Subject: Camera drones for pilot training, tender lot 2

Dear design office,

Our agency equips public colleges that train drone camera pilots. We need an FPV quadcopter in the 5 inch class, flown by radio while the pilot watches live digital video in goggles. We expect to buy 1,000 a year under one tender.

Students crash. A college technician must be able to change a damaged rotor support without opening the electronics bay or unsoldering anything. Please keep the number of different crash spares small.

Ready to fly, with antennas fitted and propellers turning, it must stay within 360 x 360 mm in plan and 160 mm high. The target mass is 465 g without battery. It carries 380 g on top: our 220 g pack and an action camera of up to 160 g. Each rotor should give 14 N at full throttle, and the payload's seat must bear 25 N in hard manoeuvres.

The packs are six-cell, 22.2 V, with an XT60 plug, and are held by a 20 mm strap. Plugging and unplugging takes up to 40 N either way.

The pilot's camera must tilt by hand from level to 40 degrees up and stay where it is set. No propeller may show in a picture 110 degrees wide at any tilt.

The drones fly outdoors in dry weather and land on short grass and gravel, so everything except the feet should stand at least 10 mm off the ground. The motors must stop on a command from the transmitter and on loss of signal, and pulling the pack's plug must make the craft dead.

With your offer, please state which of these points are met, which are not, and which still need testing.

Regards,
Equipment procurement, pilot training programme

The designer's answer:

**What the brief fixes**

The worst steady load is full throttle: 14 N up at each motor and 25 N on the payload seat. A hover with payload needs only about 2.3 N a rotor (0.93 kg x 9.81 / 4). Crashes decide how the frame comes apart.

Positions below are from the centreline (x), from about midway between the motor lines (y, aft positive) and from the ground (z).

**1. Keep the propellers out of the picture**

The front motors stand 200 mm apart and the rear ones 170, with 145.5 between the two lines. At 40 degrees of tilt the lens sits near y = -92, and the front propeller discs begin about 62 degrees off the nose. The brief needs 55.

A square layout with the same 235 mm diagonal puts the front motors at (83, -83). Its discs begin about 47 degrees off the nose, so they would show.

The rear track is as narrow as the body allows: 85 - 63.5 - 17.5 leaves 4 mm in plan between blade tip and body. That is tight, and a bent rear arm will use it up, so such an arm must be changed before the next flight.

**2. Arms that leave sideways**

A one-piece frame saves joints, but one bent arm scraps it and means stripping the craft. I use four separate arms, 6 mm thick, clamped between a bottom and a middle plate.

Each arm has two screws through holes and a notch, open toward the centreline, round one of the screws that carry the boards. The technician unscrews the motor, peels off the wire cover, removes the two screws, eases the board screws half a turn and slides the arm out. The arms are flat, so turning one over makes it fit the other side: two kinds of arm serve four corners.

**3. Aluminium for the frame, and its price in mass**

Carbon-epoxy plate is the rival. It is lighter and damps better. I choose 7075 aluminium because it bends where carbon splinters, which suits a college workshop.

Windows take metal out of each arm under its wires. They narrow toward the root, so the stress stays near 16 MPa over the inner half of the shank. At 77 mm from the motor of a rear arm, 14 N x 77 mm / (10.9 x 6² / 6 mm³) = 16.5 MPa. At 503 MPa yield the shank bends for good at about 430 N.

The middle plate is 6061, because its ten broaching nuts need sheet no harder than 60 HRB.

**4. Motors and propellers for 14 N**

A 127 mm disc needs at least 14^1.5 / √(2 x 1.225 x 0.01267) = 297 W for 14 N. At a rotor efficiency of 0.6 that is 495 W, or 0.16 N m at 30,000 rpm.

The motor is a 2207 outrunner of 1,800 rpm/V, driving directly. It gives 0.1 N m rated and 0.2 peak, and a hover takes about 0.025. No-load speed at 22.2 V is 40,000 rpm, which leaves a quarter for load. At 5.3 mN m/A the peak draws 38 A, against 55 A in bursts from the controller.

Thrust pulls the shaft's end screw and O-ring against the lower of two 684 bearings, which bears on a step in the motor base.

Three blades carry 4.7 N each, where two would carry 7. Diagonal rotors turn the same way, so torques cancel.

**5. One controller in the body**

Four small controllers on the arms would sit in the airstream, but also in the path of every crash. One four-channel board in the body avoids that.

The side panels are 30 mm apart inside, so the boards are 29 wide on a 20 mm hole pattern. They stand on silicone grommets, the flight controller above. The cost is heat: 38² x 2 x 1.4 milliohm gives 4 W a channel at peak before the transistors warm up, with no heat sink.

**6. A camera that tilts and stays**

The 20 mm camera sits between two cage sides 24 mm apart. A 2.2 mm rubber insert fills each 2 mm gap, and its squeeze holds the angle. One M2 screw a side is the pivot; a second, 6 mm away, runs in an arc slot whose ends stop the tilt at 0 and 40 degrees.

**7. Payload, plug and antennas**

The top plate stands on the cage and four standoffs. The strap passes beneath it, through a gap 36 long and 4 high above each side panel.

A moulded TPU tail holds the XT60 socket and three antennas. The socket's flange bears on the tail wall when the plug is pulled; two M2.5 screws take the push. Upright video antennas would reach 190 mm, so they lean back, 38 degrees above level.

**8. Feet and wires**

A TPU guard under each motor forms the foot. Metal sleeves carry the motor screws' force past the soft material. Apart from the feet, the lowest part is the radio antenna's holder, 12.8 mm off the ground.

Three 20 AWG wires run along each arm under a taped cover that stops 1.5 mm short of the rotor.

**Making 1,000 a year**

- Plates and arms: milled from sheet, tumbled, anodised. Pocket corners have a 1.7 mm radius for the cutter.
- Cage sides: milled 6061, tapped in their edges. Standoffs: turned 6061, tapped.
- Motor bases, bells, skirts, rings, shafts: turned; bases and bells then milled, shafts ground.
- Propellers and side panels: moulded polycarbonate. The propeller bore is reamed to 5.0.
- Tail and guards: moulded TPU, with draft. Loose core pins form the splayed antenna sockets.
- Wire covers: extruded PVC, cut to length. Camera inserts, foam tape and film strips: die-cut.
- Circuit boards: etched and populated.
- Bought: wound stators, magnets, bearings, camera, video unit, receiver, antennas, connector, capacitor, fasteners.

**Assembly and service**

1. Press the nuts into the middle plate. On a jig, start the board screws, slide in the arms and tighten from below.
2. Build and balance the motors; screw them down through guards and arms.
3. Fit video unit, receiver, buzzer and wire covers.
4. Solder pack leads and capacitor to the speed controller on the bench. Set it on its grommets, solder the motor wires from above, then add the flight controller.
5. Fit the nose, side panels, battery socket, tail and standoffs.
6. Push in the antennas, test for shorts, close the top plate. Propellers go on last.

**Check against the brief**

- 5 inch class: met, 127 mm propellers.
- Radio control and live digital video: receiver, camera and video unit are drawn; the link to the agency's transmitter and goggles is to be tested.
- 360 x 360 x 160 mm: met, 327 wide, about 326 long and 135 high.
- 465 g without battery: **missed**. I estimate 550 g, to be weighed: 527 g of drawn pieces, 13 g of motor wires and pack leads (1.2 m x 7 g/m + 0.12 m x 42 g/m) and about 10 g of thin leads and components on the boards. Carbon plates would close part of the gap. Question to the agency: may the craft weigh 550 g? If not, 85 g must come out, and plates and arms have to be worked out again in carbon, at the price of splinters in the workshop. They weigh about 157 g, and by density (1.6 against 2.8 g/cm³) the same shapes would save 157 x (1 - 1.6 / 2.8) = 67 g. The other 18 g would have to be found elsewhere. The plates' pockets would cut through carbon's layers, too, so it must still be shown that 85 g is reached.
- 380 g payload: met for strength. 25 N on the top plate's longest span gives at most about 91 MPa in its rims, against 503 at yield. The screw heads stand 3.4 mm above the plate, so the payload needs a pad between them.
- 14 N a rotor: to be tested. The 0.16 N m it takes lies between the motor's rated 0.1 and its peak 0.2, so it can last only seconds, and the blades' thick trailing edges cost some power.
- Support changed without opening the bay or soldering: met.
- Few crash spares: met, with two arms, one motor, one guard and two propeller hands.
- Six-cell pack: met, 25.2 V when full against 35 V for the capacitor and 40 V for the controller's transistors.
- XT60 and 20 mm strap: met. 40 N on the socket: to be tested, as the tail is soft.
- Tilt 0 to 40 degrees: met. Holding it in flight: to be tested.
- No propeller in a picture 110 degrees wide: met, about 124 is free of them at the worst tilt.
- 10 mm ground clearance: met, 12.8.
- Dry weather: met; nothing is sealed against rain. Grass and gravel: to be tested, as grit can enter the open motors.
- Motor stop by radio and on signal loss: to be tested. Pulling the plug isolates the craft: met.

Hazards still open: with the camera level, the top of its lens hood stands about 5 mm ahead of the cage, so a head-on crash can reach it. The cage's upper front edge must come forward past it. The motors' supply has no main fuse. A short made by a crash can therefore start a fire, so the pack is unplugged at once. A lead limited to 1 A must therefore come with each drone; the electronics alone draw about 10.4 W / 22.2 V = 0.5 A. After every crash or repair the pack is first plugged in through it, so that a short left behind shows without harm. That doesn't protect the craft in flight: before release, a main fuse that bears the bursts must be found, or the agency asked whether it takes the craft without one. At peak torque the pack gives 4 x 628 W / 22.2 V = 113 A before losses, through a 60 A connector, so full throttle is for seconds only. Students won't count them, so the flight controller cuts the throttle back by itself, after a time still to be found in repeated bursts at full throttle: the first of connector, controller and motor windings to reach its temperature limit sets it. No craft is released before that time is set. Controller and motor-wire temperatures must be measured in flight.

**Open points**

The model that follows doesn't have these changes yet:

- Lighter frame: the release of plates and arms waits for the agency's answer on mass.
- Also missing: the longer cage, a main fuse, the 1 A lead, the payload's pad and the time limit on full throttle.

design.py (build123d, millimetres) builds the pieces and their assembly, and ends with product, the parts list, where each made piece names the folder of its shop programs. Its other words: bodies: what moves as one, the first standing still; joins: how the copies of a body hold; joints: a tree, each at 0 in the pose drawn; holds_by: the pair that keeps a setting, or hand, or load; flexible: thin and springy; stops: copies that meet at the end of a range; cables: drawn only; order: each copy with the way it comes from, and how far; show: about six seconds of the product at work; in_place: wound, tied or threaded where it sits; carries: the load of its use; yearly: how many are made in a year; spec: the ratings, loads, sizes and flows of such a product; drives: what moves each axis; tools: tool points with their payload; balances: it walks, flies, swims or balances. Part 1 of 2:

FILE: design.py
"""FPV quadcopter of the 5 inch class on a"deadcat" frame. The nose points to -y, so the craft's left is +x."""

import math

from build123d import *


# Outlines are lists of corners (x, y, radius).

# ---- Rotor layout
FRONT_MOTOR, FRONT_SWEEP = (100, -73), -18.5
REAR_MOTOR, REAR_SWEEP = (85, 72.5), 49
BLADE_PHASE = (71, 71, 25, 28)  # front left, front right, rear right, rear left
SPIN = (1, -1, 1, -1)  # 1: anticlockwise from above

BOTTOM_Z, BOTTOM_T, ARM_T, MIDDLE_T, TOP_T, PLATE_GAP = 16, 3, 6, 2, 2, 30
FLOOR_Z = BOTTOM_Z + BOTTOM_T
MOTOR_Z = FLOOR_Z + ARM_T
DECK_Z = MOTOR_Z + MIDDLE_T
TOP_Z = FLOOR_Z + PLATE_GAP
M3_CLEAR, M25_CLEAR, M2_CLEAR = 3.2, 2.7, 2.2
PRESS_NUT_HOLE, PRESS_NUT_D, NUT_H, KNURL_TEETH = 4.2, 5.6, 1.5, 18  # M3 broaching nut KF2, for sheet up to 60 HRB, so the middle plate is of the softer 6061
KNURL_D = 4.28  # the teeth stand out to 4.7 and cut their own grooves
STACK_Y, STACK_PITCH = -26, 20  # the 20 x 20 M3 board pattern
VIDEO_Y, VIDEO_PITCH = 33.5, 20  # the 20 x 20 M2 video unit pattern
POST_X, MID_POST_Y, REAR_POST_Y, POST_D, POST_THREAD = 12, -1.5, 55, 5, 7
FRONT_ARM_SCREWS = [(11, -47), (4.3, -45)]
REAR_ARM_SCREWS = [(11, 9)]
CAGE_X, CAGE_T = 12, 5
CAGE_SCREW_X = CAGE_X + CAGE_T / 2
CAGE_TOP_SCREWS = (-82.5, -71.5)
CAGE_FOOT_SCREWS = (-89, -62)
BOTTOM_EDGE = [(7.5, -96.6, 6), (11.5, -103.8, 2), (18.6, -103.8, 2.5), (18.6, -94.5, 1.5), (17.2, -92.5, 2), (18.6, -61.5, 3), (27.8, -61, 2.5),
               (29.5, -50, 3), (18.7, -38, 4), (18.7, -14, 3), (28.2, -7.5, 2), (29, 0, 3), (15.2, 14, 5), (16.4, 57, 8), (13, 68, 3)]
RADIO_SLOT_Y = 63  # the radio antenna's lead comes up here
BOTTOM_WINDOWS = [(VIDEO_Y, 11, 22, 3), (RADIO_SLOT_Y, 15, 4, 1.6)]  # y, width, length, corner
PLATE_SKIN, POCKET_R = 1, 1.7  # bottom and top plate are pocketed from below, between a rim, ribs and the screws' seats
BOTTOM_POCKETS = [  # the +x halves of nose, clamp and tail pocket
    [(11.2, -95), (11.2, -86.5), (15, -85), (15, -65.5), (11.2, -64.5), (11.2, -57), (8.5, -49)],
    [(6.5, -41.5), (6.5, -32.5), (17, -32.5), (17, -19.5), (6.5, -19.5), (6.5, -12.5), (8.5, -3)],
    [(8.5, 0), (7.5, 12.5), (12, 13.5), (12, 21), (7.5, 21), (7.5, 26), (13.5, 26), (14, 41), (7.5, 41), (7.5, 46), (14, 46), (14, 51.5), (8.5, 51.5), (8.5, 59)]]
WING_POCKETS = [
    [(16, -58.5), (26.4, -59.5), (27.9, -50.6), (14.5, -35.7), (14.5, -52)],
    [(10, -12.5), (17.8, -12.5), (26.8, -6.6), (27.4, -0.6), (15.5, 11.5), (15.5, -5), (11, -5)]]
MIDDLE_EDGE = [(16.5, -53, 2), (16.5, -40, 2), (18.6, -37, 2), (18.6, -18, 2), (16.5, -15, 2), (16.5, 14.5, 3)]
MIDDLE_WINDOW = (9, 12)
TOP_EDGE = [(17.7, -87.3, 2), (18.2, -63, 6), (16, -56, 8), (16, -8, 8), (16.8, MID_POST_Y, 12), (16, 5, 8), (16, 47, 8), (16.6, 55, 12), (16, 69.5, 3)]
TOP_SLOT_W, TOP_SLOTS = 3.4, [(3.8, -45, -3), (11.2, -25, -7), (3.8, 12, 46), (11.2, 12, 43)]  # x, from y, to y
CROSS_SLOT_W, CROSS_SLOTS = 2.2, [(-78.5, 19), (-69.5, 15), (62, 17)]  # y, length
TOP_WINDOW_Y, TOP_WINDOW = -56.5, (12, 9)
TOP_HOLE_D, TOP_HOLES = 3, [(10, -50.5), (-10, -50.5), (3.8, 2.5), (-3.8, 2.5), (0, 49)]
TOP_POCKETS = [[(11, -85), (11, -68), (15, -66), (12, -54), (12, -5)], [(12, 5.5), (12, 50), (8.5, 52), (8.5, 59)]]  # +x halves
MOTOR_CIRCLE, SHAFT_RELIEF = 16, 7  # the "16 x 16" pattern of 2207 motors: four M3 on a 16 mm circle
PAD_EDGE = [(10.4, 10.6, 4.5), (0, 9.6, 14), (-9.4, 10.6, 5), (-15, 6.5, 4)]  # along the arm from the motor, across
ARM_ROOT_W, ROOT_X, BUTT_Y, BUTT_PLAY = 15, 18.5, -32, 0.05
NOTCH_W, NOTCH_LEAD_IN = 3.5, 1  # an arm slides off its stack screw sideways, once that is eased and its own two screws are out
FRONT_ROOT = [(ROOT_X, BUTT_Y - BUTT_PLAY, 1), (BUTT_PLAY, BUTT_Y - BUTT_PLAY, 1), (BUTT_PLAY, -51, 1)]
REAR_ROOT = [(7, 14.5, 1.5), (7, 5, 2), (BUTT_PLAY, 3, 1), (BUTT_PLAY, BUTT_Y + BUTT_PLAY, 1), (ROOT_X, BUTT_Y + BUTT_PLAY, 1)]
# Windows go right through an arm, so that it can be turned over; those of the shank lie under the wires and their cover, and narrow toward the root
SHANK_WINDOWS = [(11, 44, 7, 7), (46, 79, 7, 3.5)]  # from and to, measured from the motor's axis, and the width at each end
FLARE_WINDOW = (84, 93, 6, 6)  # in a rear arm, under the wire sleeve
REAR_ROOT_WINDOWS = [[(2, -30), (16.5, -30), (16.5, -20), (2, -20)], [(2, -12), (15.5, -12), (15.5, -5), (8.5, -5), (8.5, 3), (2, 1.5)]]  # between the plates

# ---- Arm guards, wire covers
GUARD_FLOOR, GUARD_ROUND, GUARD_TOP_ROUND, HEAD_SEAT_D = 3, 1.4, 0.8, 6
GUARD_Z, GUARD_TOP = FLOOR_Z - GUARD_FLOOR, MOTOR_Z
GUARD_GRIP = 0.15  # a side: the guard stays on the arm's pad until its screws come
SLEEVE_D, SLEEVE_GRIP = 4.5, 0.2  # metal sleeves carry the motor screws' force past the soft guard
GUARD_EDGE = [(17.7, 4.6, 1.8), (13.6, 7.6, 2), (11.2, 13.7, 2.2), (0, 12.3, 10), (-10.4, 13.7, 2.2), (-16.4, 8.6, 1.8)]
GUARD_CORE = (12.3, 15, -3.2, 3.2)  # the bumper is cored from below
FOOT_TIP, FOOT_CORNER, FOOT_TAPER, FOOT_ROUND, FOOT_BLEND = 6.2, 1.6, 8, 1, 4  # four-sided, with a flat toward each motor screw
FOOT_CORE = [(1, 4, 0.6), (SHAFT_RELIEF / 2, FLOOR_Z, 0)]
COVER_H, COVER_START, COVER_END = 3, 15.5, 81  # from the motor's axis; a taped extrusion can't keep a gap under the spinning bell, so it ends 1.5 outside it
COVER_L = COVER_END - COVER_START
FRONT_COVER_EDGE = [(3.2, 2, 0.4), (3.6, 0, 0), (4.9, 0, 0), (4.3, COVER_H, 0.6)]
REAR_COVER_EDGE = [(3.3, 2.4, 0.4), (3.6, 0, 0), (4.9, 0, 0), (4.4, 3.7, 0.4), (3.3, 3.7, 0.3), (2.9, 3.1, 0.2), (1.6, 3.6, 3)]  # a crown between two ribs
BRAID_W, BRAID_T, BRAID_START, BRAID_L = 7, 0.5, 81.5, 13  # takes the rear wires from the cover to the body
STRIP, STRIP_START = (61.5, 7.6, 0.2), 19

# ---- Motor 2207, heights from the arm's top face
BASE_D, BASE_T, BASE_LEG_W, BASE_WEB_R, TUBE_D, TUBE_SHOULDER_D, BEARING_STEP_D = 24, 3.5, 6, 5.5, 11, 12.6, 7.8
BEARING_BORE, BEARING_D, BEARING_W, BEARING_PRESS, LOWER_BEARING_Z = 4, 9, 4, 0.01, 2  # 684ZZ
STATOR_D, STATOR_H, STATOR_Z, SLOTS, YOKE_D, TOOTH_W, SHOE_R, SHOE_W, END_TURN = 22, 7, 6.2, 12, 13.8, 1.6, 10.05, 4.3, 1
STATOR_TOP = STATOR_Z + STATOR_H
POLES, MAGNET_W, AIR_GAP = 14, 4.4, 0.2
SPACER_H, SPACER_BORE, MAGNET_PLAY = 2.5, 24, 0.06  # the bell's spigot runs on as teeth between the magnets
BELL_D, RING_BORE, RING_Z, RING_TOP, SKIRT_Z, SKIRT_BORE, GLUE_PLAY = 28, 26, 5.7, 14.4, 3.9, 23, 0.04
RING_PRESS, SKIRT_TAPER, RIM_ROUND = 0.04, 1.1, 0.8
SERRATIONS, SERRATION_DEPTH = 16, 0.4  # in the propeller's seat
BELL_ROOM_D, BELL_ROOF_Z, LEDGE_Z, SPOKE_Z, RIM_Z, SEAT_Z, SEAT_D = 22.4, 14.6, 14.8, 15.7, 16.2, 18, 11
SPOKES, SPOKE_W, WINDOW_IN_R, WINDOW_OUT_R, LEDGE_R, RIM_IN_R, DISH_W = 3, 3.4, 6, BELL_ROOM_D / 2, 12.5, 12.8, 3
SHAFT_D, SHAFT_PRESS, JOURNAL_PLAY, COLLAR_D, SHAFT_END_Z, THREAD_Z, SHAFT_TOP, SHAFT_TAP = 5, 0.03, 0.005, 5.5, 1.2, 23.5, 32.2, 5.5
PROPELLER_NUT_H = 5.6
WIRE_D, WIRE_PITCH, LEAD_R = 1.8, 1.9, 8.6  # 20 AWG

# ---- Propeller 5 x 4 inch, three blades
BLADES, HUB_D, HUB_H, HUB_DRAFT, HUB_LEAD_IN = 3, 13.5, 7, 0.1, 0.3
HUB_BORE = SHAFT_D  # reamed: a push fit on the plain shank of the 5 mm shaft
CAMBER, CREST, ROOT_BLEND = 0.035, 0.3, 0.8
BLADE_WALL, EDGE_TAPER = 1.1, 1.5  # a blade keeps polycarbonate's least wall up to its trailing edge's taper, and the edge is thin only where it runs fast
AEROFOIL = [(0.01, 0.36), (0.05, 0.68), (0.15, 0.93), (CREST, 1), (0.5, 0.88), (0.7, 0.6), (0.86, 0.3), (1, 0)]  # share of the chord from the nose, share of the thickness
BLADE_ROWS = [  # radius, leading edge, trailing edge, blade angle, height of the chord's middle, thickness, thickness of the trailing edge
    (4, 3.6, -3.4, 18, 3.3, 3.7, BLADE_WALL), (8, 4.3, -3.9, 22, 3.3, 3.2, BLADE_WALL), (13, 5.4, -4.7, 28, 3.4, 2.5, BLADE_WALL), (20, 6.8, -5.2, 27, 3.4, 1.9, BLADE_WALL),
    (30, 7.8, -5, 24, 3.5, 1.5, 1), (40, 7.3, -3.9, 21, 3.6, 1.3, 0.6), (50, 5.9, -2.4, 18, 3.6, 1.2, 0.4), (57, 4.2, -1.6, 17, 3.7, 1.1, 0.4),
    (61, 2.6, -1.2, 16, 3.7, 1.1, 0.4), (63.5, 0.8, -0.8, 16, 3.7, 0.9, 0.4)]

# ---- Nose cage and camera; outlines are (y, z)
CAMERA_PIVOT, CAMERA_TILT, TILT_MOST, LOCK_R = (-81, 31), 15, 40, 6
CAMERA_W, CAMERA_BACK, CAMERA_FRONT, LENS_FRONT, LENS_D = 20, 7, 6, 16, 19
CASE_SCREW_PITCH, CASE_SCREW_D = 14.4, 2
INSERT_T, INSERT_W, INSERT_HOLE, INSERT_SHORE = 2.2, 9.2, 3, 40  # rubber, squeezed by a tenth between camera and cage
CAGE_WEB, CAGE_BEVEL, WAVE_WASHER_T = 2, 0.5, 0.5
CAGE_EDGE = [(-102, FLOOR_Z, 0.5), (-54, FLOOR_Z, 0.5), (-54, 27.5, 1.6), (-50, 27.5, 0.5), (-50, 46, 3), (-54, TOP_Z, 2), (-87.3, TOP_Z, 0.5), (-92.5, 38, 12), (-99.5, 27.5, 12)]
CAGE_RECESS = [(-87.5, 44, 1.5), (-84.5, 37, 4), (-84.5, 29, 3), (-87, 23, 1.5), (-70, 23, 2), (-70, 35.5, 3), (-78, 44, 2)]
CAGE_WINDOWS = [
    [(-87.5, 44, 1.5), (-85.8, 40, 1.5), (-74.2, 40, 1.5), (-78, 44, 2)],
    [(-85.3, 27, 1.5), (-87, 23, 1.5), (-70, 23, 2), (-70, 33, 1.5), (-73.6, 33, 1.5), (-73.6, 27, 2)],
    [(-70, 44, 1.5), (-66, 38, 2), (-57, 38, 2), (-57, 44, 1.5)]]  # the last starts behind the tapped hole
GROOVE_Y, GROOVE_X, GROOVE_W = -52.2, 14.8, 1.4  # in the cage's rear edge, for the side panel's tongue
CAGE_GILL, GILL_W = [(-93.5, 27), (-90, 31), (-88.2, 36.3)], 3

# ---- Side panels and tail; outlines are (y, z)
PANEL_X, PANEL_T, POST_RISE, BLOCK_RISE, PANEL_BEVEL, RELIEF = 15, 1.5, 0.7, 1, 30, 1
TAB_Y, TAB_L, TAB_PLAY = -27, 10, 0.15
PANEL_FRONT, ARCH_Z, SILL_Z = -49.5, 34, 38  # the motor wires pass under the arches, a USB-C plug over the sill
PANEL_TONGUE, PANEL_TONGUE_T = (GROOVE_Y + 0.4, PANEL_FRONT + 1, ARCH_Z + 0.7, 45.5), 1.1
PANEL_RIB, PANEL_RIB_H = (3, 46, 42.3, 43.7), 2.5  # behind the upper rail
TAIL_TOP, TAIL_WALL, TAIL_X, TAIL_DECK_X, TAIL_FRONT, TAIL_BACK, TAIL_ROOM_Y, TAIL_SEAM = 44.5, 2.5, 17.5, 15.7, 51, 85.5, 80, 0.25
TONGUE = [(69.2, 24, 2), (75.6, 30, 3), (75.6, 34, 2.5), (63, 36.5, 6), (57.7, 40, 2)]
BLOCK_FOOT = [(46, 24, 1), (48, FLOOR_Z + 0.2, 0.5), (69.2, FLOOR_Z + 0.2, 0.5), *TONGUE, (57.7, TAIL_TOP + 0.3, 0.3), (76, TAIL_TOP + 0.3, 0)]
PANEL_EDGE = [(PANEL_FRONT, 47.5, 1), (PANEL_FRONT, ARCH_Z, 0.5), (-39.5, ARCH_Z, 1), (-39.5, DECK_Z, 0.3), (-13.5, DECK_Z, 0.3), (-13.5, ARCH_Z, 1), (-1.5, ARCH_Z, 1), (3, DECK_Z, 0.5),
              (41, DECK_Z, 1), *BLOCK_FOOT, (76, 46, 0), (69.5, TOP_Z, 0.5), (41, TOP_Z, 0.3), (41, 45, 0.5), (5, 45, 0.5), (5, TOP_Z, 0.3), (-6, TOP_Z, 0.3),
              (-6, SILL_Z, 1), (-40, SILL_Z, 1), (-40, 47.5, 2)]
PANEL_WINDOWS = [(-36.5, -16.5, 29.5, 33.4), (10, 39, 31.5, 41)]  # from y, to y, from z, to z
PANEL_POSTS = [(-48.5, -41, ARCH_Z + 0.4, 46.5), (-4, 2.5, ARCH_Z + 0.4, 47.5), (-44, -1, ARCH_Z + 0.7, SILL_Z - 0.4)]  # raised: two posts and the rail between them
PANEL_FRAME = (5.5, 43.5, 27.6, 44.4)  # raised round the rear window
BLOCK_RECESS = [(54.5, 34.5, 1), (53.5, 23.3, 1), (63, 23.3, 2), (68.5, 30, 2), (66, 33, 2)]
LUG_R, LUG_T, LUG_HOLE = 3.8, 2.5, 5.2
LUGS = [(MID_POST_Y, 36), (MID_POST_Y, TOP_Z - LUG_T), (REAR_POST_Y, 24.5), (REAR_POST_Y, TOP_Z - LUG_T)]  # y, underside
DRAFT = 0.35  # over the tail's length
EAR_DRAFT = 0.25  # the lower ears' undersides rise toward the front from the mould's parting
TAIL_MOUTH = [(TONGUE[0][0] + TAIL_SEAM, 0, 0), *[(y + TAIL_SEAM + 0.1 * (k == 1), z + TAIL_SEAM * (k > 1), r) for k, (y, z, r) in enumerate(TONGUE)],
              (TONGUE[-1][0] + TAIL_SEAM, 2 * TOP_Z, 0)]  # the cheeks' front edge, round the panel's tongue
TAIL_EDGE = [(TAIL_FRONT, FLOOR_Z + EAR_DRAFT, 0), (TAIL_MOUTH[0][0], FLOOR_Z, 0), (80, FLOOR_Z + DRAFT, 2), (TAIL_BACK + 1.3, 32, 14), (79.5, TAIL_TOP - DRAFT, 2), (TAIL_FRONT, TAIL_TOP, 0)]
TAIL_ROOM = [(TAIL_FRONT, FLOOR_Z + TAIL_WALL, 0), (78.3, FLOOR_Z + TAIL_WALL + DRAFT, 0.5), (TAIL_ROOM_Y, 23, 0), (TAIL_ROOM_Y, 36, 3),
             (77.5, TAIL_TOP - TAIL_WALL - DRAFT, 1), (TAIL_FRONT, TAIL_TOP - TAIL_WALL, 0)]
XT60_Z, XT60, XT60_FLANGE, XT60_SCREW_X, XT60_PITCH = 27.4, (15.5, 8.1), (27, 3), 10.25, 7.2  # XT60E1-M panel plug, with M2.5 nuts 20.5 apart
XT60_SEAT_Y, XT60_CUP_Y = TAIL_ROOM_Y + 2, TAIL_ROOM_Y - 13
PLUS_SIDE = 1  # the x side of the pack's plus: red lead, land and the XT60's square end; the chamfered end is minus
ANTENNA_FOOT, ANTENNA_RISE, ANTENNA_SPLAY = (5.5, 68.2, 35.2), 38.3, 14.6
ANTENNA_SLEEVE_D, ANTENNA_SLEEVE_L, ANTENNA_STEM_D, ANTENNA_L, CAP_D, CAP_L = 5.8, 23, 3.4, 143.5, 13.2, 11.5
ANTENNA_TAPER_L, ANTENNA_TAPER_D = 4, 5.1  # at the sleeve's outer end
ANTENNA_GRIP = 0.3  # on the diameter: the tail's moulded sockets stretch over all three antennas
SOCKET_D = ANTENNA_SLEEVE_D - ANTENNA_GRIP
SOCKET_L, SOCKET_WALL, COAX_HOLE = 19, 1.7, 3.2  # grips 11 to 15 of the sleeve, which stops on its floor; the U.FL plug passes the hole there
BOSS_EDGE, BOSS_FRONT = [(1.2, 31.7, 2), (9.1, 31.7, 2.5), (13.4, 45, 0), (3.8, 45, 0), (1.2, 37, 2)], 63  # (x, z) round each socket
BOSS_CORE_Y, BOSS_CORE_TOP, DISH_X = 74.5, 40.4, 15.2  # each boss is cored from behind, and the rear face is sunk between two cheeks, so that the walls stay even
BAY_EDGE = [(7.4, TAIL_FRONT - 1, 0), (7.1, 69, 2)]  # in the tail's floor, for the receiver
DIPOLE_X, DIPOLE_Y, DIPOLE_Z, DIPOLE_L, DIPOLE_D, DIPOLE_STEM_D = -11, 92, 16, 46, 2.2, 3  # the radio antenna, behind and below the tail
KEEL_W, KEEL_FRONT, KEEL_BACK = 6.4, 71, 79  # holds its stem

# ---- Boards and bought units
BOARD_W, BOARD_T, BOARD_HOLE, GROMMET_D, GROMMET_FOOT, GROMMET_HEAD = 29, 1.6, 4, 6, 3, 2.2
GROMMET_H = GROMMET_FOOT + BOARD_T + GROMMET_HEAD
GROMMET_Z = DECK_Z + NUT_H
ESC_Z = GROMMET_Z + GROMMET_FOOT
FC_Z = ESC_Z + GROMMET_H
ESC_WAIST, BRIDGE_W, BRIDGE_END, TONGUE_W, ESC_FRONT, ESC_BACK, FC_L = 13, 23.4, 21.5, 18, 30, 36.2, 39.5
ESC_STEPS = [(BOARD_W / 2, ESC_WAIST, 1), (BRIDGE_W / 2, ESC_WAIST, 1), (BRIDGE_W / 2, BRIDGE_END, 1), (TONGUE_W / 2, BRIDGE_END, 1)]
ESC_EDGE = [(TONGUE_W / 2, -ESC_FRONT, 1), *[(x, -y, r) for x, y, r in reversed(ESC_STEPS)], *ESC_STEPS, (TONGUE_W / 2, ESC_BACK, 1)]
FC_EDGE = [(BOARD_W / 2, -FC_L / 2, 2), (BOARD_W / 2, FC_L / 2, 2)]
PHASE_X, PHASE_YS, SOLDER_T = 9.6, (14.6, 17.3, 20), 0.4  # lands on top of the speed controller, along its edge at each corner
BATTERY_PAD, BATTERY_WIRE_D = (5.6, 33.3), 4.4  # 12 AWG
VIDEO_PLUG_X, RADIO_PLUG_X, BUZZER_PLUG_X = -5.5, 6.5, 9.8
CAPACITOR_D, CAPACITOR_L, CAPACITOR_Y, CAPACITOR_Z, CAPACITOR_PITCH = 10, 20, 2, 41.4, 5  # lies on the two pack leads
LEG_D, LEG_HOLE, LEG_Y, LEG_BEND, LEG_OUT = 0.6, 0.8, 25, 1.5, 0.5  # its legs bend down into the speed controller
TIE_Y, TIE_W, TIE_T = 16, 2.5, 1
BATTERY_WIRE_Z = CAPACITOR_Z - math.sqrt((CAPACITOR_D + BATTERY_WIRE_D) ** 2 / 4 - BATTERY_PAD[0] ** 2)
VIDEO_W, VIDEO_H, VIDEO_SOCKET, RECEIVER_SOCKET = 29, 13, (10.5, -4), (-3, -6)
RECEIVER, RECEIVER_AT, RECEIVER_TAPE_Y, BUZZER_D, BUZZER_H, BUZZER_Y, TAPE = (11, 17, 3), (1.2, 59.5), 56, 9, 5.5, -62, (9, 9, 1)

TAP_DRILL = {2: 1.6, 2.5: 2.05, 3: 2.5}
TAP_RUN_ON = 1.3  # drilled beyond the thread
CAGE_TOP_TAP, CAGE_FOOT_TAP = 5, 5.8
UP = (Align.CENTER, Align.CENTER, Align.MIN)
DOWN = (Align.CENTER, Align.CENTER, Align.MAX)


def profile(corners, plane=Plane.XY):
    """A face from corners with radii."""
    with BuildSketch() as face:
        Polygon(*[c[:2] for c in corners], align=None)
        for x, y, radius in (c for c in corners if len(c) > 2 and c[2]):
            fillet(face.vertices().sort_by_distance((x, y, 0))[0], radius)
    flat = face.sketch.face()
    return plane * (flat if flat.normal_at().Z > 0 else -flat)


def whole(half):
    """An outline from its +x half."""
    return half + [(-x, y, r) for x, y, r in reversed(half)]


def across(half):
    """An outline from its +y half."""
    return half + [(x, -y, r) for x, y, r in reversed(half)]


def box(x0, x1, y0, y1, radius=0):
    return [(x0, y0, radius), (x1, y0, radius), (x1, y1, radius), (x0, y1, radius)]


def milled(points):
    """An outline with a cutter's radius at every corner."""
    return [(x, y, POCKET_R) for x, y in points]


def pairs(points):
    return [(side * x, y) for x, y in points for side in (1, -1)]


def square(y, pitch):
    return pairs([(pitch / 2, y - pitch / 2), (pitch / 2, y + pitch / 2)])


def polar(radius, angle):
    return radius * math.cos(math.radians(angle)), radius * math.sin(math.radians(angle))


def tapped_hole(d, depth):
    """The room of a blind tapped hole, from z = 0 downward."""
    core, end = TAP_DRILL[d] / 2, depth + TAP_RUN_ON
    with BuildPart() as hole:
        revolve(profile([(0, 0), (d / 2, 0), (d / 2, -depth), (core, -depth), (core, -end), (0, -end - 0.6 * core)], Plane.XZ), Axis.Z)
    return hole.part


STACK_HOLES = square(STACK_Y, STACK_PITCH)
VIDEO_HOLES = square(VIDEO_Y, VIDEO_PITCH)
MOTOR_HOLES = [polar(MOTOR_CIRCLE / 2, angle) for angle in range(45, 360, 90)]
ARM_HOLES = pairs(FRONT_ARM_SCREWS + REAR_ARM_SCREWS)
PRESS_NUTS = ARM_HOLES + STACK_HOLES
MID_POSTS, REAR_POSTS = pairs([(POST_X, MID_POST_Y)]), pairs([(POST_X, REAR_POST_Y)])
CAGE_FEET = pairs([(CAGE_SCREW_X, y) for y in CAGE_FOOT_SCREWS])
TOP_SCREWS = pairs([(CAGE_SCREW_X, y) for y in CAGE_TOP_SCREWS]) + MID_POSTS + REAR_POSTS


# ======== Frame

def bottom_pockets():
    with BuildSketch() as pockets:
        add([profile(whole(milled(half))) for half in BOTTOM_POCKETS])
        add([profile(milled([(side * x, y) for x, y in wing])) for wing in WING_POCKETS for side in (1, -1)])
    return pockets.sketch


def top_pockets():
    with BuildSketch() as pockets:
        add([profile(whole(milled(half))) for half in TOP_POCKETS])
    return pockets.sketch


def make_bottom_plate():
    with BuildPart() as plate:
        extrude(profile(whole(BOTTOM_EDGE)), BOTTOM_T)
        with BuildSketch():
            for y, *window in BOTTOM_WINDOWS:
                with Locations((0, y)):
                    RectangleRounded(*window)
            with Locations(*CAGE_FEET, *ARM_HOLES, *STACK_HOLES, *MID_POSTS, *REAR_POSTS):
                Circle(M3_CLEAR / 2)
            with Locations(*VIDEO_HOLES):
                Circle(M2_CLEAR / 2)
        extrude(amount=BOTTOM_T, mode=Mode.SUBTRACT)
        extrude(bottom_pockets(), BOTTOM_T - PLATE_SKIN, mode=Mode.SUBTRACT)
    return plate.part


def make_middle_plate():
    with BuildPart() as plate:
        extrude(profile(whole(MIDDLE_EDGE)), MIDDLE_T)
        with BuildSketch():
            with Locations((0, STACK_Y)):
                RectangleRounded(*MIDDLE_WINDOW, 3)
            with Locations(*PRESS_NUTS):
                Circle(PRESS_NUT_HOLE / 2)
            with Locations(*MID_POSTS):
                Circle(M3_CLEAR / 2)
            with Locations(*pairs([(PANEL_X + PANEL_T / 2, TAB_Y)])):  # for the side panels' tabs
                SlotCenterToCenter(TAB_L, PANEL_T + 2 * TAB_PLAY, rotation=90)
        extrude(amount=MIDDLE_T, mode=Mode.SUBTRACT)
    return plate.part


def make_top_plate():
    with BuildPart() as plate:
        extrude(profile(whole(TOP_EDGE)), TOP_T)
        with BuildSketch():
            for x, start, end in TOP_SLOTS:
                with Locations(*pairs([(x, (start + end) / 2)])):
                    SlotOverall(end - start, TOP_SLOT_W, rotation=90)
            for y, length in CROSS_SLOTS:
                with Locations((0, y)):
                    SlotOverall(length, CROSS_SLOT_W)
            with Locations((0, TOP_WINDOW_Y)):
                RectangleRounded(*TOP_WINDOW, 1.6)
            with Locations(*TOP_HOLES):
                Circle(TOP_HOLE_D / 2)
            with Locations(*TOP_SCREWS):
                Circle(M3_CLEAR / 2)
        extrude(amount=TOP_T, mode=Mode.SUBTRACT)
        extrude(top_pockets(), TOP_T - PLATE_SKIN, mode=Mode.SUBTRACT)
    return plate.part


def arm_plane(motor, sweep):
    """At the motor's axis, x pointing outward along the arm."""
    return Plane((*motor, 0), x_dir=(*polar(1, sweep), 0), z_dir=(0, 0, 1))


def arm_flank(motor, sweep, side, x):
    """Where the arm's rear (1) or front (-1) flank crosses x near the root."""
    return x, motor[1] + (x - motor[0]) * math.tan(math.radians(sweep)) + side * ARM_ROOT_W / 2 / math.cos(math.radians(sweep))


def arm(motor, sweep, root, holes, stack_hole, shank_windows, root_windows=()):
    """A flat arm about its motor's axis and its own middle plane; turned over, it serves the other side."""
    def local(x, y):
        return tuple(arm_plane(motor, sweep).to_local_coords(Vector(x, y)))[:2]

    pad, mouth = across(PAD_EDGE), local(0, stack_hole[1])
    with BuildPart() as part:
        with BuildSketch() as outline:
            add(profile(pad[:len(PAD_EDGE)] + [(*local(x, y), r) for x, y, r in root] + pad[len(PAD_EDGE):]))
            with Locations(mouth):  # the notch for the stack screw, open toward the craft's middle
                SlotCenterToCenter(STACK_PITCH, NOTCH_W, rotation=-sweep, mode=Mode.SUBTRACT)
            fillet(outline.vertices().sort_by_distance((*mouth, 0))[:2], NOTCH_LEAD_IN)
            for start, end, outer_w, inner_w in shank_windows:
                add(profile(across(milled([(-start, outer_w / 2), (-end, inner_w / 2)]))), mode=Mode.SUBTRACT)
            for window in root_windows:
                add(profile(milled([local(x, y) for x, y in window])), mode=Mode.SUBTRACT)
        extrude(amount=ARM_T / 2, both=True)
        with Locations(*MOTOR_HOLES, *[local(*hole) for hole in holes]):
            Hole(M3_CLEAR / 2)
        Hole(SHAFT_RELIEF / 2)
    return part.part


def make_front_arm():
    root = [(*arm_flank(FRONT_MOTOR, FRONT_SWEEP, 1, ROOT_X), 3), *FRONT_ROOT, (*arm_flank(FRONT_MOTOR, FRONT_SWEEP, -1, 11), 5)]
    return arm(FRONT_MOTOR, FRONT_SWEEP, root, FRONT_ARM_SCREWS, STACK_HOLES[0], SHANK_WINDOWS)


def make_rear_arm():
    root = [(*arm_flank(REAR_MOTOR, REAR_SWEEP, 1, 26), 4), *REAR_ROOT, (*arm_flank(REAR_MOTOR, REAR_SWEEP, -1, ROOT_X), 4)]
    return arm(REAR_MOTOR, REAR_SWEEP, root, [*REAR_ARM_SCREWS, MID_POSTS[0]], STACK_HOLES[2], [*SHANK_WINDOWS, FLARE_WINDOW], REAR_ROOT_WINDOWS)


def standoff(length):
    with BuildPart() as post:
        Cylinder(POST_D / 2, length, align=UP)
        chamfer(post.edges().filter_by(GeomType.CIRCLE), 0.3)
        with Locations(Pos(0, 0, length), Rot(180, 0, 0)):
            add(tapped_hole(3, POST_THREAD), mode=Mode.SUBTRACT)
    return post.part


def make_middle_standoff():
    return standoff(TOP_Z - DECK_Z)


def make_rear_standoff():
    return standoff(PLATE_GAP)


def lock_place(tilt):
    """(y, z) of the camera's upper screw."""
    y, z = polar(LOCK_R, 90 - tilt)
    return CAMERA_PIVOT[0] + y, CAMERA_PIVOT[1] + z


def tilt_slot():
    """For the camera's upper screw; its ends are the tilt stops."""
    end_play = math.degrees((M2_CLEAR - 2) / 2 / LOCK_R)
    with BuildSketch() as slot:
        SlotArc(Edge.make_three_point_arc(*map(lock_place, (end_play, TILT_MOST / 2, TILT_MOST - end_play))), M2_CLEAR)
    return slot.sketch


def cage_gill():
    with BuildSketch() as gill:
        SlotArc(Edge.make_three_point_arc(*CAGE_GILL), GILL_W)
    return gill.sketch


def make_cage_side_left():
    """Lies on its inner face: x is the craft's y, y its z."""
    with BuildPart() as side:
        extrude(profile(CAGE_EDGE), CAGE_T)
        extrude(profile(CAGE_RECESS, Plane.XY.offset(CAGE_WEB)), CAGE_T, mode=Mode.SUBTRACT)
        for window in CAGE_WINDOWS:
            extrude(profile(window), CAGE_T, mode=Mode.SUBTRACT)
        extrude(profile(box(GROOVE_Y, 0, FLOOR_Z, TOP_Z), Plane.XY.offset(GROOVE_X - CAGE_X)), GROOVE_W, mode=Mode.SUBTRACT)
        with BuildSketch():
            add([cage_gill(), tilt_slot()])
            with Locations(CAMERA_PIVOT):
                Circle(M2_CLEAR / 2)
        extrude(amount=CAGE_T, mode=Mode.SUBTRACT)
        chamfer([edge for opening in side.faces().sort_by(Axis.Z)[-1].inner_wires() for edge in opening.edges()], CAGE_BEVEL)
        with Locations(*[Location((y, TOP_Z, CAGE_T / 2), (-90, 0, 0)) for y in CAGE_TOP_SCREWS]):
            add(tapped_hole(3, CAGE_TOP_TAP), mode=Mode.SUBTRACT)
        with Locations(*[Location((y, FLOOR_Z, CAGE_T / 2), (90, 0, 0)) for y in CAGE_FOOT_SCREWS]):
            add(tapped_hole(3, CAGE_FOOT_TAP), mode=Mode.SUBTRACT)
    return side.part


def mirrored(part, plane):
    with BuildPart() as twin:
        add(part)
        mirror(about=plane, mode=Mode.REPLACE)
    return twin.part


def make_cage_side_right():
    return mirrored(make_cage_side_left(), Plane.XY)


def make_camera_insert():
    with BuildPart() as insert:
        with BuildSketch():
            with Locations((LOCK_R / 2, 0)):
                SlotCenterToCenter(LOCK_R, INSERT_W)
            with Locations((0, 0), (LOCK_R, 0)):
                Circle(INSERT_HOLE / 2, mode=Mode.SUBTRACT)
        extrude(amount=INSERT_T)
    return insert.part


# ======== Covers

def panel_lug():
    """An eye for a standoff, on the panel's inner face."""
    reach = PANEL_X - POST_X + LUG_R
    with BuildPart() as lug:
        extrude(profile([(-LUG_R - 0.4, 0, 0), (LUG_R + 0.4, 0, 0), (LUG_R, -reach, LUG_R - 0.1), (-LUG_R, -reach, LUG_R - 0.1)], Plane.XZ), -LUG_T)
        extrude(profile([(0, 0), (LUG_T, 0), (LUG_T - 0.1, -reach), (0.1, -reach)], Plane.YZ), 2 * LUG_R, both=True, mode=Mode.INTERSECT)
        with Locations(Location((0, 0, POST_X - PANEL_X), (90, 0, 0))):
            Hole(LUG_HOLE / 2)
    return lug.part


def make_side_panel_left():
    """Lies on its inner face: x is the craft's y, y its z."""
    outside = Plane.XY.offset(PANEL_T)
    with BuildPart() as panel:
        extrude(profile(PANEL_EDGE), PANEL_T)
        extrude(profile(box(TAB_Y - TAB_L / 2, TAB_Y + TAB_L / 2, MOTOR_Z + 0.2, DECK_Z + 1, 0.4)), PANEL_T)
        extrude(profile(box(*PANEL_TONGUE, 0.8)), PANEL_TONGUE_T)
        extrude(profile(box(*PANEL_RIB, 0.5)), -PANEL_RIB_H, taper=2)
        for window in PANEL_WINDOWS:
            extrude(profile(box(*window, 0.8)), PANEL_T, mode=Mode.SUBTRACT)
        for post in (*PANEL_POSTS, PANEL_FRAME):
            extrude(profile(box(*post, 1.2), outside), POST_RISE, taper=PANEL_BEVEL)
        extrude(profile(box(*PANEL_WINDOWS[-1], 0.8), outside), POST_RISE, taper=-PANEL_BEVEL, mode=Mode.SUBTRACT)
        extrude(profile([*BLOCK_FOOT, (76, 46, 0), (46, 46, 0.5)], outside), BLOCK_RISE)
        extrude(profile(BLOCK_RECESS, outside), BLOCK_RISE, taper=-PANEL_BEVEL, mode=Mode.SUBTRACT)
        for low, high in ((FLOOR_Z - 1, FLOOR_Z + TAIL_WALL + 0.5), (TAIL_TOP - TAIL_WALL - 0.6, TAIL_TOP + 0.3)):  # the tail's decks slide in here
            extrude(profile(box(TAIL_FRONT - 0.5, TAIL_BACK, low, high)), RELIEF, mode=Mode.SUBTRACT)
        with Locations(*LUGS):
            add(panel_lug())
    return panel.part


def make_side_panel_right():
    return mirrored(make_side_panel_left(), Plane.XY)


def antenna_plane(side):
    """At the foot of an antenna, z along it and x toward its rear side."""
    level, rise = polar(1, ANTENNA_RISE)
    back, out = polar(level, ANTENNA_SPLAY)
    along = Vector(side * out, back, rise)
    return Plane((side * ANTENNA_FOOT[0], *ANTENNA_FOOT[1:]), x_dir=Vector(0, 1, 0) - along * back, z_dir=along)


def antenna_socket():
    """The moulded room for an antenna's sleeve, and for its lead in the floor."""
    grip, lead = SOCKET_D / 2, COAX_HOLE / 2
    with BuildPart() as socket:
        revolve(profile([(0, -SOCKET_WALL), (lead, -SOCKET_WALL), (lead, 0), (grip, 0), (grip, SOCKET_L), (0, SOCKET_L)], Plane.XZ), Axis.Z)
    return socket.part


def antenna_boss():
    """The left one: a wall round the socket, carried back to the tail's rear wall."""
    crown = SOCKET_D / 2 + SOCKET_WALL
    ridge = crown * math.sqrt(2)
    with BuildPart() as boss:
        extrude(profile(BOSS_EDGE, Plane.XZ.offset(-TAIL_ROOM_Y - 0.5)), TAIL_ROOM_Y + 0.5 - BOSS_FRONT, taper=0.7)
        gable = [(-ridge, 0, crown), (SOCKET_L, -SOCKET_L - ridge), (SOCKET_L, SOCKET_L + ridge)]
        extrude(profile(gable, antenna_plane(1).offset(-SOCKET_WALL)), ANTENNA_SLEEVE_L, mode=Mode.INTERSECT)
    return boss.part


def boss_core():
    """The pocket under the left socket."""
    with BuildSketch(Plane.XZ.offset(-XT60_SEAT_Y)) as mouth:
        add(profile(BOSS_EDGE))
        offset(amount=-SOCKET_WALL)
        add(profile(box(0, TAIL_X, 0, BOSS_CORE_TOP)), mode=Mode.INTERSECT)
    with BuildPart() as pocket:
        extrude(mouth.sketch, XT60_SEAT_Y - BOSS_CORE_Y, taper=1)
        with Locations(antenna_plane(1)):
            Cylinder(SOCKET_D / 2 + SOCKET_WALL, ANTENNA_SLEEVE_L, align=UP, mode=Mode.SUBTRACT)
    return pocket.part


def tail_plan(front, back):
    """A prism between the tail's flanks, from its half widths at front and back."""
    with BuildPart() as prism:
        extrude(profile(whole([(front, TAIL_FRONT, 0), (back, TAIL_BACK + 1, 0)])), TOP_Z)
    return prism.part


def tail_skin():
    """The outside of the tail, still solid."""
    pocket = boss_core()
    with BuildPart() as skin:
        extrude(profile(TAIL_EDGE, Plane.YZ), TAIL_X + 1, both=True)
        add(tail_plan(TAIL_X + 0.1, TAIL_X - DRAFT), mode=Mode.INTERSECT)
        fillet([e for e in skin.edges() if abs(e.center().X) > TAIL_DECK_X and e.center().Y > TAIL_FRONT + 1], 0.8)
        dish = [(DISH_X, XT60_SEAT_Y, 1), (DISH_X + DRAFT, TAIL_BACK + 1, 0)]  # its floor is the seat of the battery socket's screws
        extrude(profile(whole(dish)), TOP_Z, mode=Mode.SUBTRACT)
        add([pocket, pocket.mirror(Plane.YZ)], mode=Mode.SUBTRACT)
        keel = box(DIPOLE_X - KEEL_W / 2, DIPOLE_X + KEEL_W / 2, DIPOLE_Z - KEEL_W / 2, FLOOR_Z + 1)
        extrude(profile([(x, z, 2.5 * (z < DIPOLE_Z)) for x, z, _ in keel], Plane.XZ.offset(-KEEL_FRONT)), KEEL_FRONT - KEEL_BACK, taper=1)
    return skin.part


def tail_mouth(front):
    """From that y back to the cheeks' front edge, in the middle plane."""
    return profile([(front, TAIL_MOUTH[0][1], 0), *TAIL_MOUTH, (front, TAIL_MOUTH[-1][1], 0)], Plane.YZ)


def make_tail_mount():
    deck_plan = whole([(5, TAIL_FRONT + 9, 3), (POST_X - LUG_R, TAIL_FRONT, LUG_R - 0.4), (TAIL_DECK_X, TAIL_FRONT, LUG_R - 0.4), (TAIL_DECK_X + 0.15, 72, 0)])
    skin = tail_skin()
    with BuildPart() as bosses:  # for the antennas
        add(antenna_boss())
        mirror(about=Plane.YZ)
        add(skin, mode=Mode.INTERSECT)
    with BuildPart() as room:
        extrude(profile(TAIL_ROOM, Plane.YZ), TAIL_X, both=True)
        add(tail_plan(TAIL_DECK_X + 0.45, TAIL_DECK_X), mode=Mode.INTERSECT)
    with BuildPart() as decks:
        add(skin)
        add(room.part, mode=Mode.SUBTRACT)
        extrude(profile(deck_plan), TOP_Z, mode=Mode.INTERSECT)
    with BuildPart() as tail:
        add(skin)
        add(room.part, mode=Mode.SUBTRACT)
        extrude(tail_mouth(TAIL_FRONT - 1), TAIL_X + 1, both=True, mode=Mode.SUBTRACT)
        add(decks.part)
        add(bosses.part)
        extrude(profile(whole(BAY_EDGE)), XT60_Z, mode=Mode.SUBTRACT)
        with Locations(Location((DIPOLE_X, KEEL_FRONT, DIPOLE_Z), (-90, 0, 0))):
            Cylinder((DIPOLE_STEM_D - ANTENNA_GRIP) / 2, KEEL_BACK - KEEL_FRONT, align=UP, mode=Mode.SUBTRACT)
        extrude(profile(xt60_edge(0.15), Plane.XZ.offset(-TAIL_ROOM_Y)), -6, taper=0.7, mode=Mode.SUBTRACT)
        with Locations(*[Location((x, TAIL_ROOM_Y, XT60_Z), (-90, 0, 0)) for x in (XT60_SCREW_X, -XT60_SCREW_X)]):
            Cylinder(M25_CLEAR / 2, 4, align=UP, mode=Mode.SUBTRACT)
        with Locations(*REAR_POSTS):
            Cylinder(LUG_HOLE / 2, TOP_Z, align=UP, mode=Mode.SUBTRACT)
        with Locations(antenna_plane(1), antenna_plane(-1)):
            add(antenna_socket(), mode=Mode.SUBTRACT)
    return tail.part

def guard_skin():
    """The outside of a guard and its foot, before the arm's seat and the foot's core are cut; the foot's tip is at z = 0."""
    with BuildPart() as skin:
        extrude(profile(across(GUARD_EDGE), Plane.XY.offset(GUARD_TOP)), GUARD_Z - GUARD_TOP, taper=2)
        fillet(skin.faces().sort_by(Axis.Z)[0].edges(), GUARD_ROUND)
        fillet(skin.faces().sort_by(Axis.Z)[-1].edges(), GUARD_TOP_ROUND)
        with BuildSketch():
            RectangleRounded(FOOT_TIP, FOOT_TIP, FOOT_CORNER, rotation=45)
        extrude(amount=GUARD_Z, taper=-FOOT_TAPER)
        tip, underside = skin.faces().filter_by(Axis.Z).sort_by(Axis.Z)[:2]
        fillet(underside.inner_wires()[0].edges(), FOOT_BLEND)
        fillet(tip.edges(), FOOT_ROUND)
        with Locations(*[(x, y, GUARD_Z) for x, y in MOTOR_HOLES]):
            Cone(HEAD_SEAT_D / 2 + 0.3, HEAD_SEAT_D / 2, GUARD_Z, align=DOWN, mode=Mode.SUBTRACT)
        extrude(profile(box(*GUARD_CORE, 1), Plane.XY.offset(GUARD_Z)), GUARD_TOP - GUARD_Z - 2.5, taper=2, mode=Mode.SUBTRACT)
    return skin.part


def make_arm_guard():
    with BuildSketch(Plane.XY.offset(FLOOR_Z)) as seat:
        add(profile(across([*PAD_EDGE, (-24, PAD_EDGE[-1][1] + 0.1, 0)])))
        offset(amount=-GUARD_GRIP, kind=Kind.INTERSECTION)
    with BuildPart() as guard:
        add(guard_skin())
        extrude(seat.sketch, ARM_T, taper=-1, mode=Mode.SUBTRACT)
        revolve(profile([(0, FOOT_CORE[0][1]), *FOOT_CORE, (0, FLOOR_Z)], Plane.XZ), Axis.Z, mode=Mode.SUBTRACT)
        with Locations(*MOTOR_HOLES):
            Cylinder((SLEEVE_D - SLEEVE_GRIP) / 2, MOTOR_Z, align=UP, mode=Mode.SUBTRACT)
    return guard.part


def wire_cover(half):
    with BuildPart() as cover:
        extrude(profile(whole(half), Plane.YZ), COVER_L)
    return cover.part


def make_front_wire_cover():
    return wire_cover(FRONT_COVER_EDGE)


def make_rear_wire_cover():
    return wire_cover(REAR_COVER_EDGE)


def make_arm_strip():
    with BuildPart() as strip:
        with BuildSketch():
            RectangleRounded(*STRIP[:2], 1)
        extrude(amount=STRIP[2])
    return strip.part


# ======== Motor and propeller

def make_motor_base():
    with BuildPart() as base:
        with BuildSketch() as cross:
            for angle in (45, -45):
                SlotOverall(BASE_D, BASE_LEG_W, rotation=angle)
            fillet(cross.vertices().sort_by_distance((0, 0, 0))[:4], BASE_WEB_R)
        extrude(amount=BASE_T)
        tube = (TUBE_D - GLUE_PLAY) / 2
        revolve(profile([(0, BASE_T), (TUBE_SHOULDER_D / 2, BASE_T), (TUBE_SHOULDER_D / 2, STATOR_Z), (tube, STATOR_Z), (tube, STATOR_TOP - 0.3), (tube - 0.3, STATOR_TOP), (0, STATOR_TOP)], Plane.XZ), Axis.Z)
        seat, step, low, high = (BEARING_D - BEARING_PRESS) / 2, BEARING_STEP_D / 2, LOWER_BEARING_Z + BEARING_W, STATOR_TOP - BEARING_W
        revolve(profile([(0, 0), (seat + 0.3, 0), (seat, 0.3), (seat, low), (step, low), (step, high), (seat, high), (seat, STATOR_TOP - 0.2), (seat + 0.2, STATOR_TOP), (0, STATOR_TOP)], Plane.XZ), Axis.Z, mode=Mode.SUBTRACT)
        with Locations(*MOTOR_HOLES):
            Hole(3 / 2)  # M3
    return base.part


def bell_windows(outer):
    """The openings between the spokes, out to that radius."""
    with BuildSketch() as windows:
        Circle(outer)
        Circle(WINDOW_IN_R, mode=Mode.SUBTRACT)
        with PolarLocations(BELL_D / 4, SPOKES):
            Rectangle(BELL_D / 2, SPOKE_W, mode=Mode.SUBTRACT)
        fillet([v for v in windows.vertices() if abs(v.Y) > 0.1], 1.6)
    return windows.sketch


SPIGOT_R, SKIRT_SPIGOT_R, SPACER_Z = (RING_BORE + RING_PRESS) / 2, (RING_BORE - GLUE_PLAY) / 2, STATOR_TOP - SPACER_H
BELL_INSIDE = [(BELL_ROOM_D / 2, BELL_ROOF_Z), (BELL_ROOM_D / 2, STATOR_TOP), (SPACER_BORE / 2, STATOR_TOP), (SPACER_BORE / 2, SPACER_Z)]
BELL_SPIGOT = [(SPIGOT_R - 0.2, SPACER_Z), (SPIGOT_R, SPACER_Z + 0.5), (SPIGOT_R, RING_TOP), (BELL_D / 2, RING_TOP)]
BELL_TOPSIDE = [(BELL_D / 2, RIM_Z, RIM_ROUND), (WINDOW_OUT_R - 1, RIM_Z), (SEAT_D / 2, SEAT_Z)]
SKIRT_EDGE = [(SKIRT_BORE / 2, SKIRT_Z), (BELL_D / 2 - SKIRT_TAPER, SKIRT_Z), (BELL_D / 2, SKIRT_Z + SKIRT_TAPER), (BELL_D / 2, RING_Z), (SKIRT_SPIGOT_R, RING_Z),
              (SKIRT_SPIGOT_R, STATOR_Z), (SKIRT_BORE / 2, STATOR_Z)]


def make_bell():
    bore, depth = SHAFT_D / 2, SERRATION_DEPTH
    with BuildPart() as groove:
        extrude(profile([(0, SEAT_Z - depth), (depth, SEAT_Z), (-depth, SEAT_Z)], Plane.YZ.offset(bore - 0.3)), SEAT_D / 2 - 1)
    with BuildPart() as bell:
        revolve(profile([(bore, BELL_ROOF_Z + 0.3), (bore + 0.1, BELL_ROOF_Z), *BELL_INSIDE, *BELL_SPIGOT, *BELL_TOPSIDE, (bore, SEAT_Z)], Plane.XZ), Axis.Z)
        with BuildSketch(Plane.XY.offset(SPACER_Z)):  # a pocket for each magnet
            with PolarLocations(SPACER_BORE / 2, POLES):
                Rectangle(4, MAGNET_W + MAGNET_PLAY)
        extrude(amount=SPACER_H, mode=Mode.SUBTRACT)
        with PolarLocations(0, SERRATIONS):
            add(groove.part, mode=Mode.SUBTRACT)
        revolve(profile(box(RIM_IN_R - DISH_W, RIM_IN_R, SPOKE_Z, SEAT_Z), Plane.XZ), Axis.Z, mode=Mode.SUBTRACT)
        extrude(bell_windows(WINDOW_OUT_R), SEAT_Z, mode=Mode.SUBTRACT)
        extrude(Pos(0, 0, LEDGE_Z) * bell_windows(LEDGE_R), SEAT_Z, mode=Mode.SUBTRACT)
    return bell.part


def turned(corners):
    with BuildPart() as ring:
        revolve(profile(corners, Plane.XZ), Axis.Z)
    return ring.part


def make_rotor_ring():
    return turned(box(RING_BORE / 2, BELL_D / 2, RING_Z, RING_TOP))


def make_rotor_skirt():
    return turned(SKIRT_EDGE)


JOURNAL_R, SEAT_R = (BEARING_BORE - JOURNAL_PLAY) / 2, (SHAFT_D + SHAFT_PRESS) / 2
SHAFT_EDGE = [(JOURNAL_R - 0.3, SHAFT_END_Z), (JOURNAL_R, SHAFT_END_Z + 0.3), (JOURNAL_R, STATOR_TOP), (COLLAR_D / 2, STATOR_TOP), (COLLAR_D / 2, BELL_ROOF_Z), (SEAT_R, BELL_ROOF_Z),
              (SEAT_R, SEAT_Z - 0.3), (SHAFT_D / 2, SEAT_Z), (SHAFT_D / 2, SHAFT_TOP, 1.6)]


def make_motor_shaft():
    """The upper end is the M5 propeller thread."""
    with BuildPart() as shaft:
        revolve(profile([(0, SHAFT_END_Z), *SHAFT_EDGE, (0, SHAFT_TOP)], Plane.XZ), Axis.Z)
        with Locations(Location((0, 0, SHAFT_END_Z), (180, 0, 0))):
            add(tapped_hole(2.5, SHAFT_TAP), mode=Mode.SUBTRACT)
    return shaft.part


def make_stator():
    with BuildPart() as stack:
        with BuildSketch(Plane.XY.offset(STATOR_Z)):
            Circle(YOKE_D / 2)
            with PolarLocations(0, SLOTS):
                Rectangle(STATOR_D, TOOTH_W, align=(Align.MIN, Align.CENTER))
            with PolarLocations(SHOE_R, SLOTS):
                Rectangle(2, SHOE_W, align=(Align.MIN, Align.CENTER))
            Circle(STATOR_D / 2, mode=Mode.INTERSECT)
            Circle(TUBE_D / 2, mode=Mode.SUBTRACT)
        extrude(amount=STATOR_H)
    return stack.part


def make_winding():
    """One coil on each tooth, the crossovers beneath them, and three lead-outs."""
    low, high, inner, outer = STATOR_Z - END_TURN, STATOR_TOP + END_TURN, YOKE_D / 2 + 0.1, SHOE_R - 0.05
    with BuildPart() as coil:
        loft([profile(box(-w / 2, w / 2, low, high, 1.2), Plane.YZ.offset(r)) for r, w in ((inner, 3.4), (outer, 4.9))])
        extrude(profile(box(-TOOTH_W / 2, TOOTH_W / 2, STATOR_Z, STATOR_TOP), Plane.YZ), STATOR_D, mode=Mode.SUBTRACT)
    with BuildPart() as winding:
        with PolarLocations(0, SLOTS):
            add(coil.part)
        revolve(profile(box(LEAD_R - 1.1, LEAD_R + 1.1, low - 0.4, low + 0.3), Plane.XZ), Axis.Z)
        with Locations(*[(-LEAD_R, k * WIRE_PITCH, 0.1) for k in (-1, 0, 1)]):
            Cylinder(WIRE_D / 2, low - 0.3, align=UP)
    return winding.part


def make_magnet():
    with BuildPart() as magnet:
        with BuildSketch(Plane.XY.offset(STATOR_Z)):
            Circle(RING_BORE / 2)
            Circle(STATOR_D / 2 + AIR_GAP, mode=Mode.SUBTRACT)
            Rectangle(RING_BORE, MAGNET_W, align=(Align.MIN, Align.CENTER), mode=Mode.INTERSECT)
        extrude(amount=STATOR_H)
    return magnet.part


def mean_line(row, along):
    """(y, z) on a blade's cambered middle line, at that share of the chord from the nose."""
    lead, trail, angle, middle = row[1:5]
    chord = lead - trail
    return lead - along * chord, middle + chord * ((0.5 - along) * math.tan(math.radians(angle)) + 4 * CAMBER * along * (1 - along))


def blade_thickness(row, along, full):
    """Ahead of its crest a section is the aerofoil; behind it, it falls to the least wall and then to the trailing edge."""
    chord, thickest, edge = row[1] - row[2], row[5], row[6]
    if along <= CREST:
        return full * thickest
    body = BLADE_WALL + full * (thickest - BLADE_WALL)
    into_taper = max(0, 1 - (1 - along) * chord / min(EDGE_TAPER, (1 - CREST) * chord))
    return body - (body - edge) * into_taper ** 2


def aerofoil(row):
    """A blade's section: one curve from the trailing edge over the back, round the nose and along the underside."""
    stations = [(1, *s) for s in reversed(AEROFOIL)] + [(0, 0, 0)] + [(-1, *s) for s in AEROFOIL]
    points = [Vector(mean_line(row, along)) + (0, side * blade_thickness(row, along, full) / 2) for side, along, full in stations]
    with BuildSketch() as section:
        with BuildLine():
            add(Edge.make_spline(points, parameters=[-side * math.sqrt(along) for side, along, _ in stations]))
            Line(points[-1], points[0])
        make_face()
    return Plane.YZ.offset(row[0]) * section.sketch


def make_propeller_ccw():
    with BuildPart() as blade:
        loft([aerofoil(row) for row in BLADE_ROWS])
    with BuildPart() as propeller:
        Cone(HUB_D / 2, HUB_D / 2 - HUB_DRAFT, HUB_H, rotation=(0, 0, 180 / BLADES), align=UP)
        with PolarLocations(0, BLADES):
            add(blade.part)
        fillet([e for e in propeller.edges().filter_by(GeomType.BSPLINE) if math.hypot(e.center().X, e.center().Y) < HUB_D / 2], ROOT_BLEND)
        revolve(profile([(0, 0), (HUB_BORE / 2 + HUB_LEAD_IN, 0), (HUB_BORE / 2, HUB_LEAD_IN), (HUB_BORE / 2, HUB_H), (0, HUB_H)], Plane.XZ), Axis.Z, mode=Mode.SUBTRACT)
        with PolarLocations((HUB_D + HUB_BORE) / 4, 2 * BLADES, start_angle=30):  # cored from below
            Cone(1, 0.9, HUB_H - 2, align=UP, mode=Mode.SUBTRACT)
    return propeller.part


def make_propeller_cw():
    return mirrored(make_propeller_ccw(), Plane.XZ)


# ======== Boards

def board(half, leg_holes=()):
    with BuildPart() as card:
        extrude(profile(whole(half)), BOARD_T)
        with Locations(*square(0, STACK_PITCH)):
            Hole(BOARD_HOLE / 2)
        for hole in leg_holes:
            with Locations(hole):
                Hole(LEG_HOLE / 2)
    return card.part


def make_speed_controller():
    return board(ESC_EDGE, pairs([(CAPACITOR_PITCH / 2, LEG_Y)]))


def make_flight_controller():
    return board(FC_EDGE)


def make_foam_tape():
    with BuildPart() as tape:
        with BuildSketch():
            RectangleRounded(*TAPE[:2], 1)
        extrude(amount=TAPE[2])
    return tape.part


# ======== Bought units

def make_camera():
    """About its tilt axis, looking along -y."""
    hood = LENS_D / 2
    with BuildPart() as camera:
        extrude(profile(box(-CAMERA_W / 2, CAMERA_W / 2, -CAMERA_W / 2, CAMERA_W / 2, 2.4), Plane.XZ.offset(-CAMERA_BACK)), CAMERA_BACK + CAMERA_FRONT)
        chamfer(camera.faces().sort_by(Axis.Y)[-1].edges(), 1.5)
        fillet(camera.faces().sort_by(Axis.Y)[0].edges(), 1)
        with Locations(*[Location((x, -CAMERA_FRONT, z), (90, 0, 0)) for x, z in square(0, CASE_SCREW_PITCH)]):  # the case's sunk screw heads
            Cylinder(CASE_SCREW_D / 2 + 0.25, 0.8, align=DOWN, mode=Mode.SUBTRACT)
            with Locations((0, 0, -0.8)):
                Cone(CASE_SCREW_D / 2, CASE_SCREW_D / 2 - 0.3, 0.6, align=UP)
        barrel = [(0, CAMERA_FRONT), (7.5, CAMERA_FRONT), (7.5, 9), (hood, 10.5), (hood, LENS_FRONT, 0.5), (hood - 1, LENS_FRONT, 0.3), (hood - 1.8, LENS_FRONT - 1.2),
                  (7, LENS_FRONT - 1.2), (6.6, LENS_FRONT - 0.6), (5.8, LENS_FRONT - 0.6), (5.2, LENS_FRONT - 2.5), (0, LENS_FRONT - 2.5)]
        revolve(profile([(c[0], -c[1], *c[2:]) for c in barrel]), Axis.Y)
        with Locations(*[Location((side * CAMERA_W / 2, 0, z), (0, side * 90, 0)) for side in (1, -1) for z in (0, LOCK_R)]):
            Cylinder(1, 4.5, align=DOWN, mode=Mode.SUBTRACT)  # M2
    return camera.part


def make_camera_lens():
    with BuildPart() as lens:
        with BuildSketch():
            with BuildLine():
                rim = Polyline((0, 0.7 - LENS_FRONT), (0, 2.5 - LENS_FRONT), (4.6, 2.5 - LENS_FRONT))
                TangentArc(rim @ 0, rim @ 1, tangent=(1, 0))
            make_face()
        revolve(axis=Axis.Y)
    return lens.part


def make_antenna():
    sleeve, stem, cap, end = ANTENNA_SLEEVE_D / 2, ANTENNA_STEM_D / 2, CAP_D / 2, ANTENNA_L + CAP_L
    return turned([(0, 0), (sleeve - 0.4, 0), (sleeve, 0.6), (sleeve, ANTENNA_SLEEVE_L - ANTENNA_TAPER_L, 12), (ANTENNA_TAPER_D / 2, ANTENNA_SLEEVE_L), (2.2, ANTENNA_SLEEVE_L + 0.4),
                   (2.2, ANTENNA_SLEEVE_L + 8.5), (stem, ANTENNA_SLEEVE_L + 9.5), (stem, ANTENNA_L), (cap, ANTENNA_L, 1.2), (cap - 0.6, end, 1.4), (0, end)])


def make_radio_antenna():
    """A T dipole about its feed; the stem points to -y."""
    with BuildPart() as dipole:
        Box(7, 5, 4)
        fillet(dipole.edges(), 1)
        revolve(profile([(-DIPOLE_L / 2, 0), (DIPOLE_L / 2, 0), (DIPOLE_L / 2, DIPOLE_D / 2, 0.8), (-DIPOLE_L / 2, DIPOLE_D / 2, 0.8)]), Axis.X)
        tip, stem = KEEL_FRONT - DIPOLE_Y, DIPOLE_STEM_D / 2
        revolve(profile([(0, 0), (stem, 0), (stem, tip + 0.6), (stem - 0.4, tip), (0, tip)]), Axis.Y)
    return dipole.part


def make_wire_sleeve():
    """Flattened round three wires, along x."""
    height = WIRE_D + 2 * BRAID_T + 0.1
    with BuildPart() as braid:
        with BuildSketch(Plane.YZ):
            with Locations((0, height / 2)):
                SlotOverall(BRAID_W, height)
                SlotOverall(BRAID_W - 2 * BRAID_T, height - 2 * BRAID_T, mode=Mode.SUBTRACT)
        extrude(amount=BRAID_L)
    return braid.part
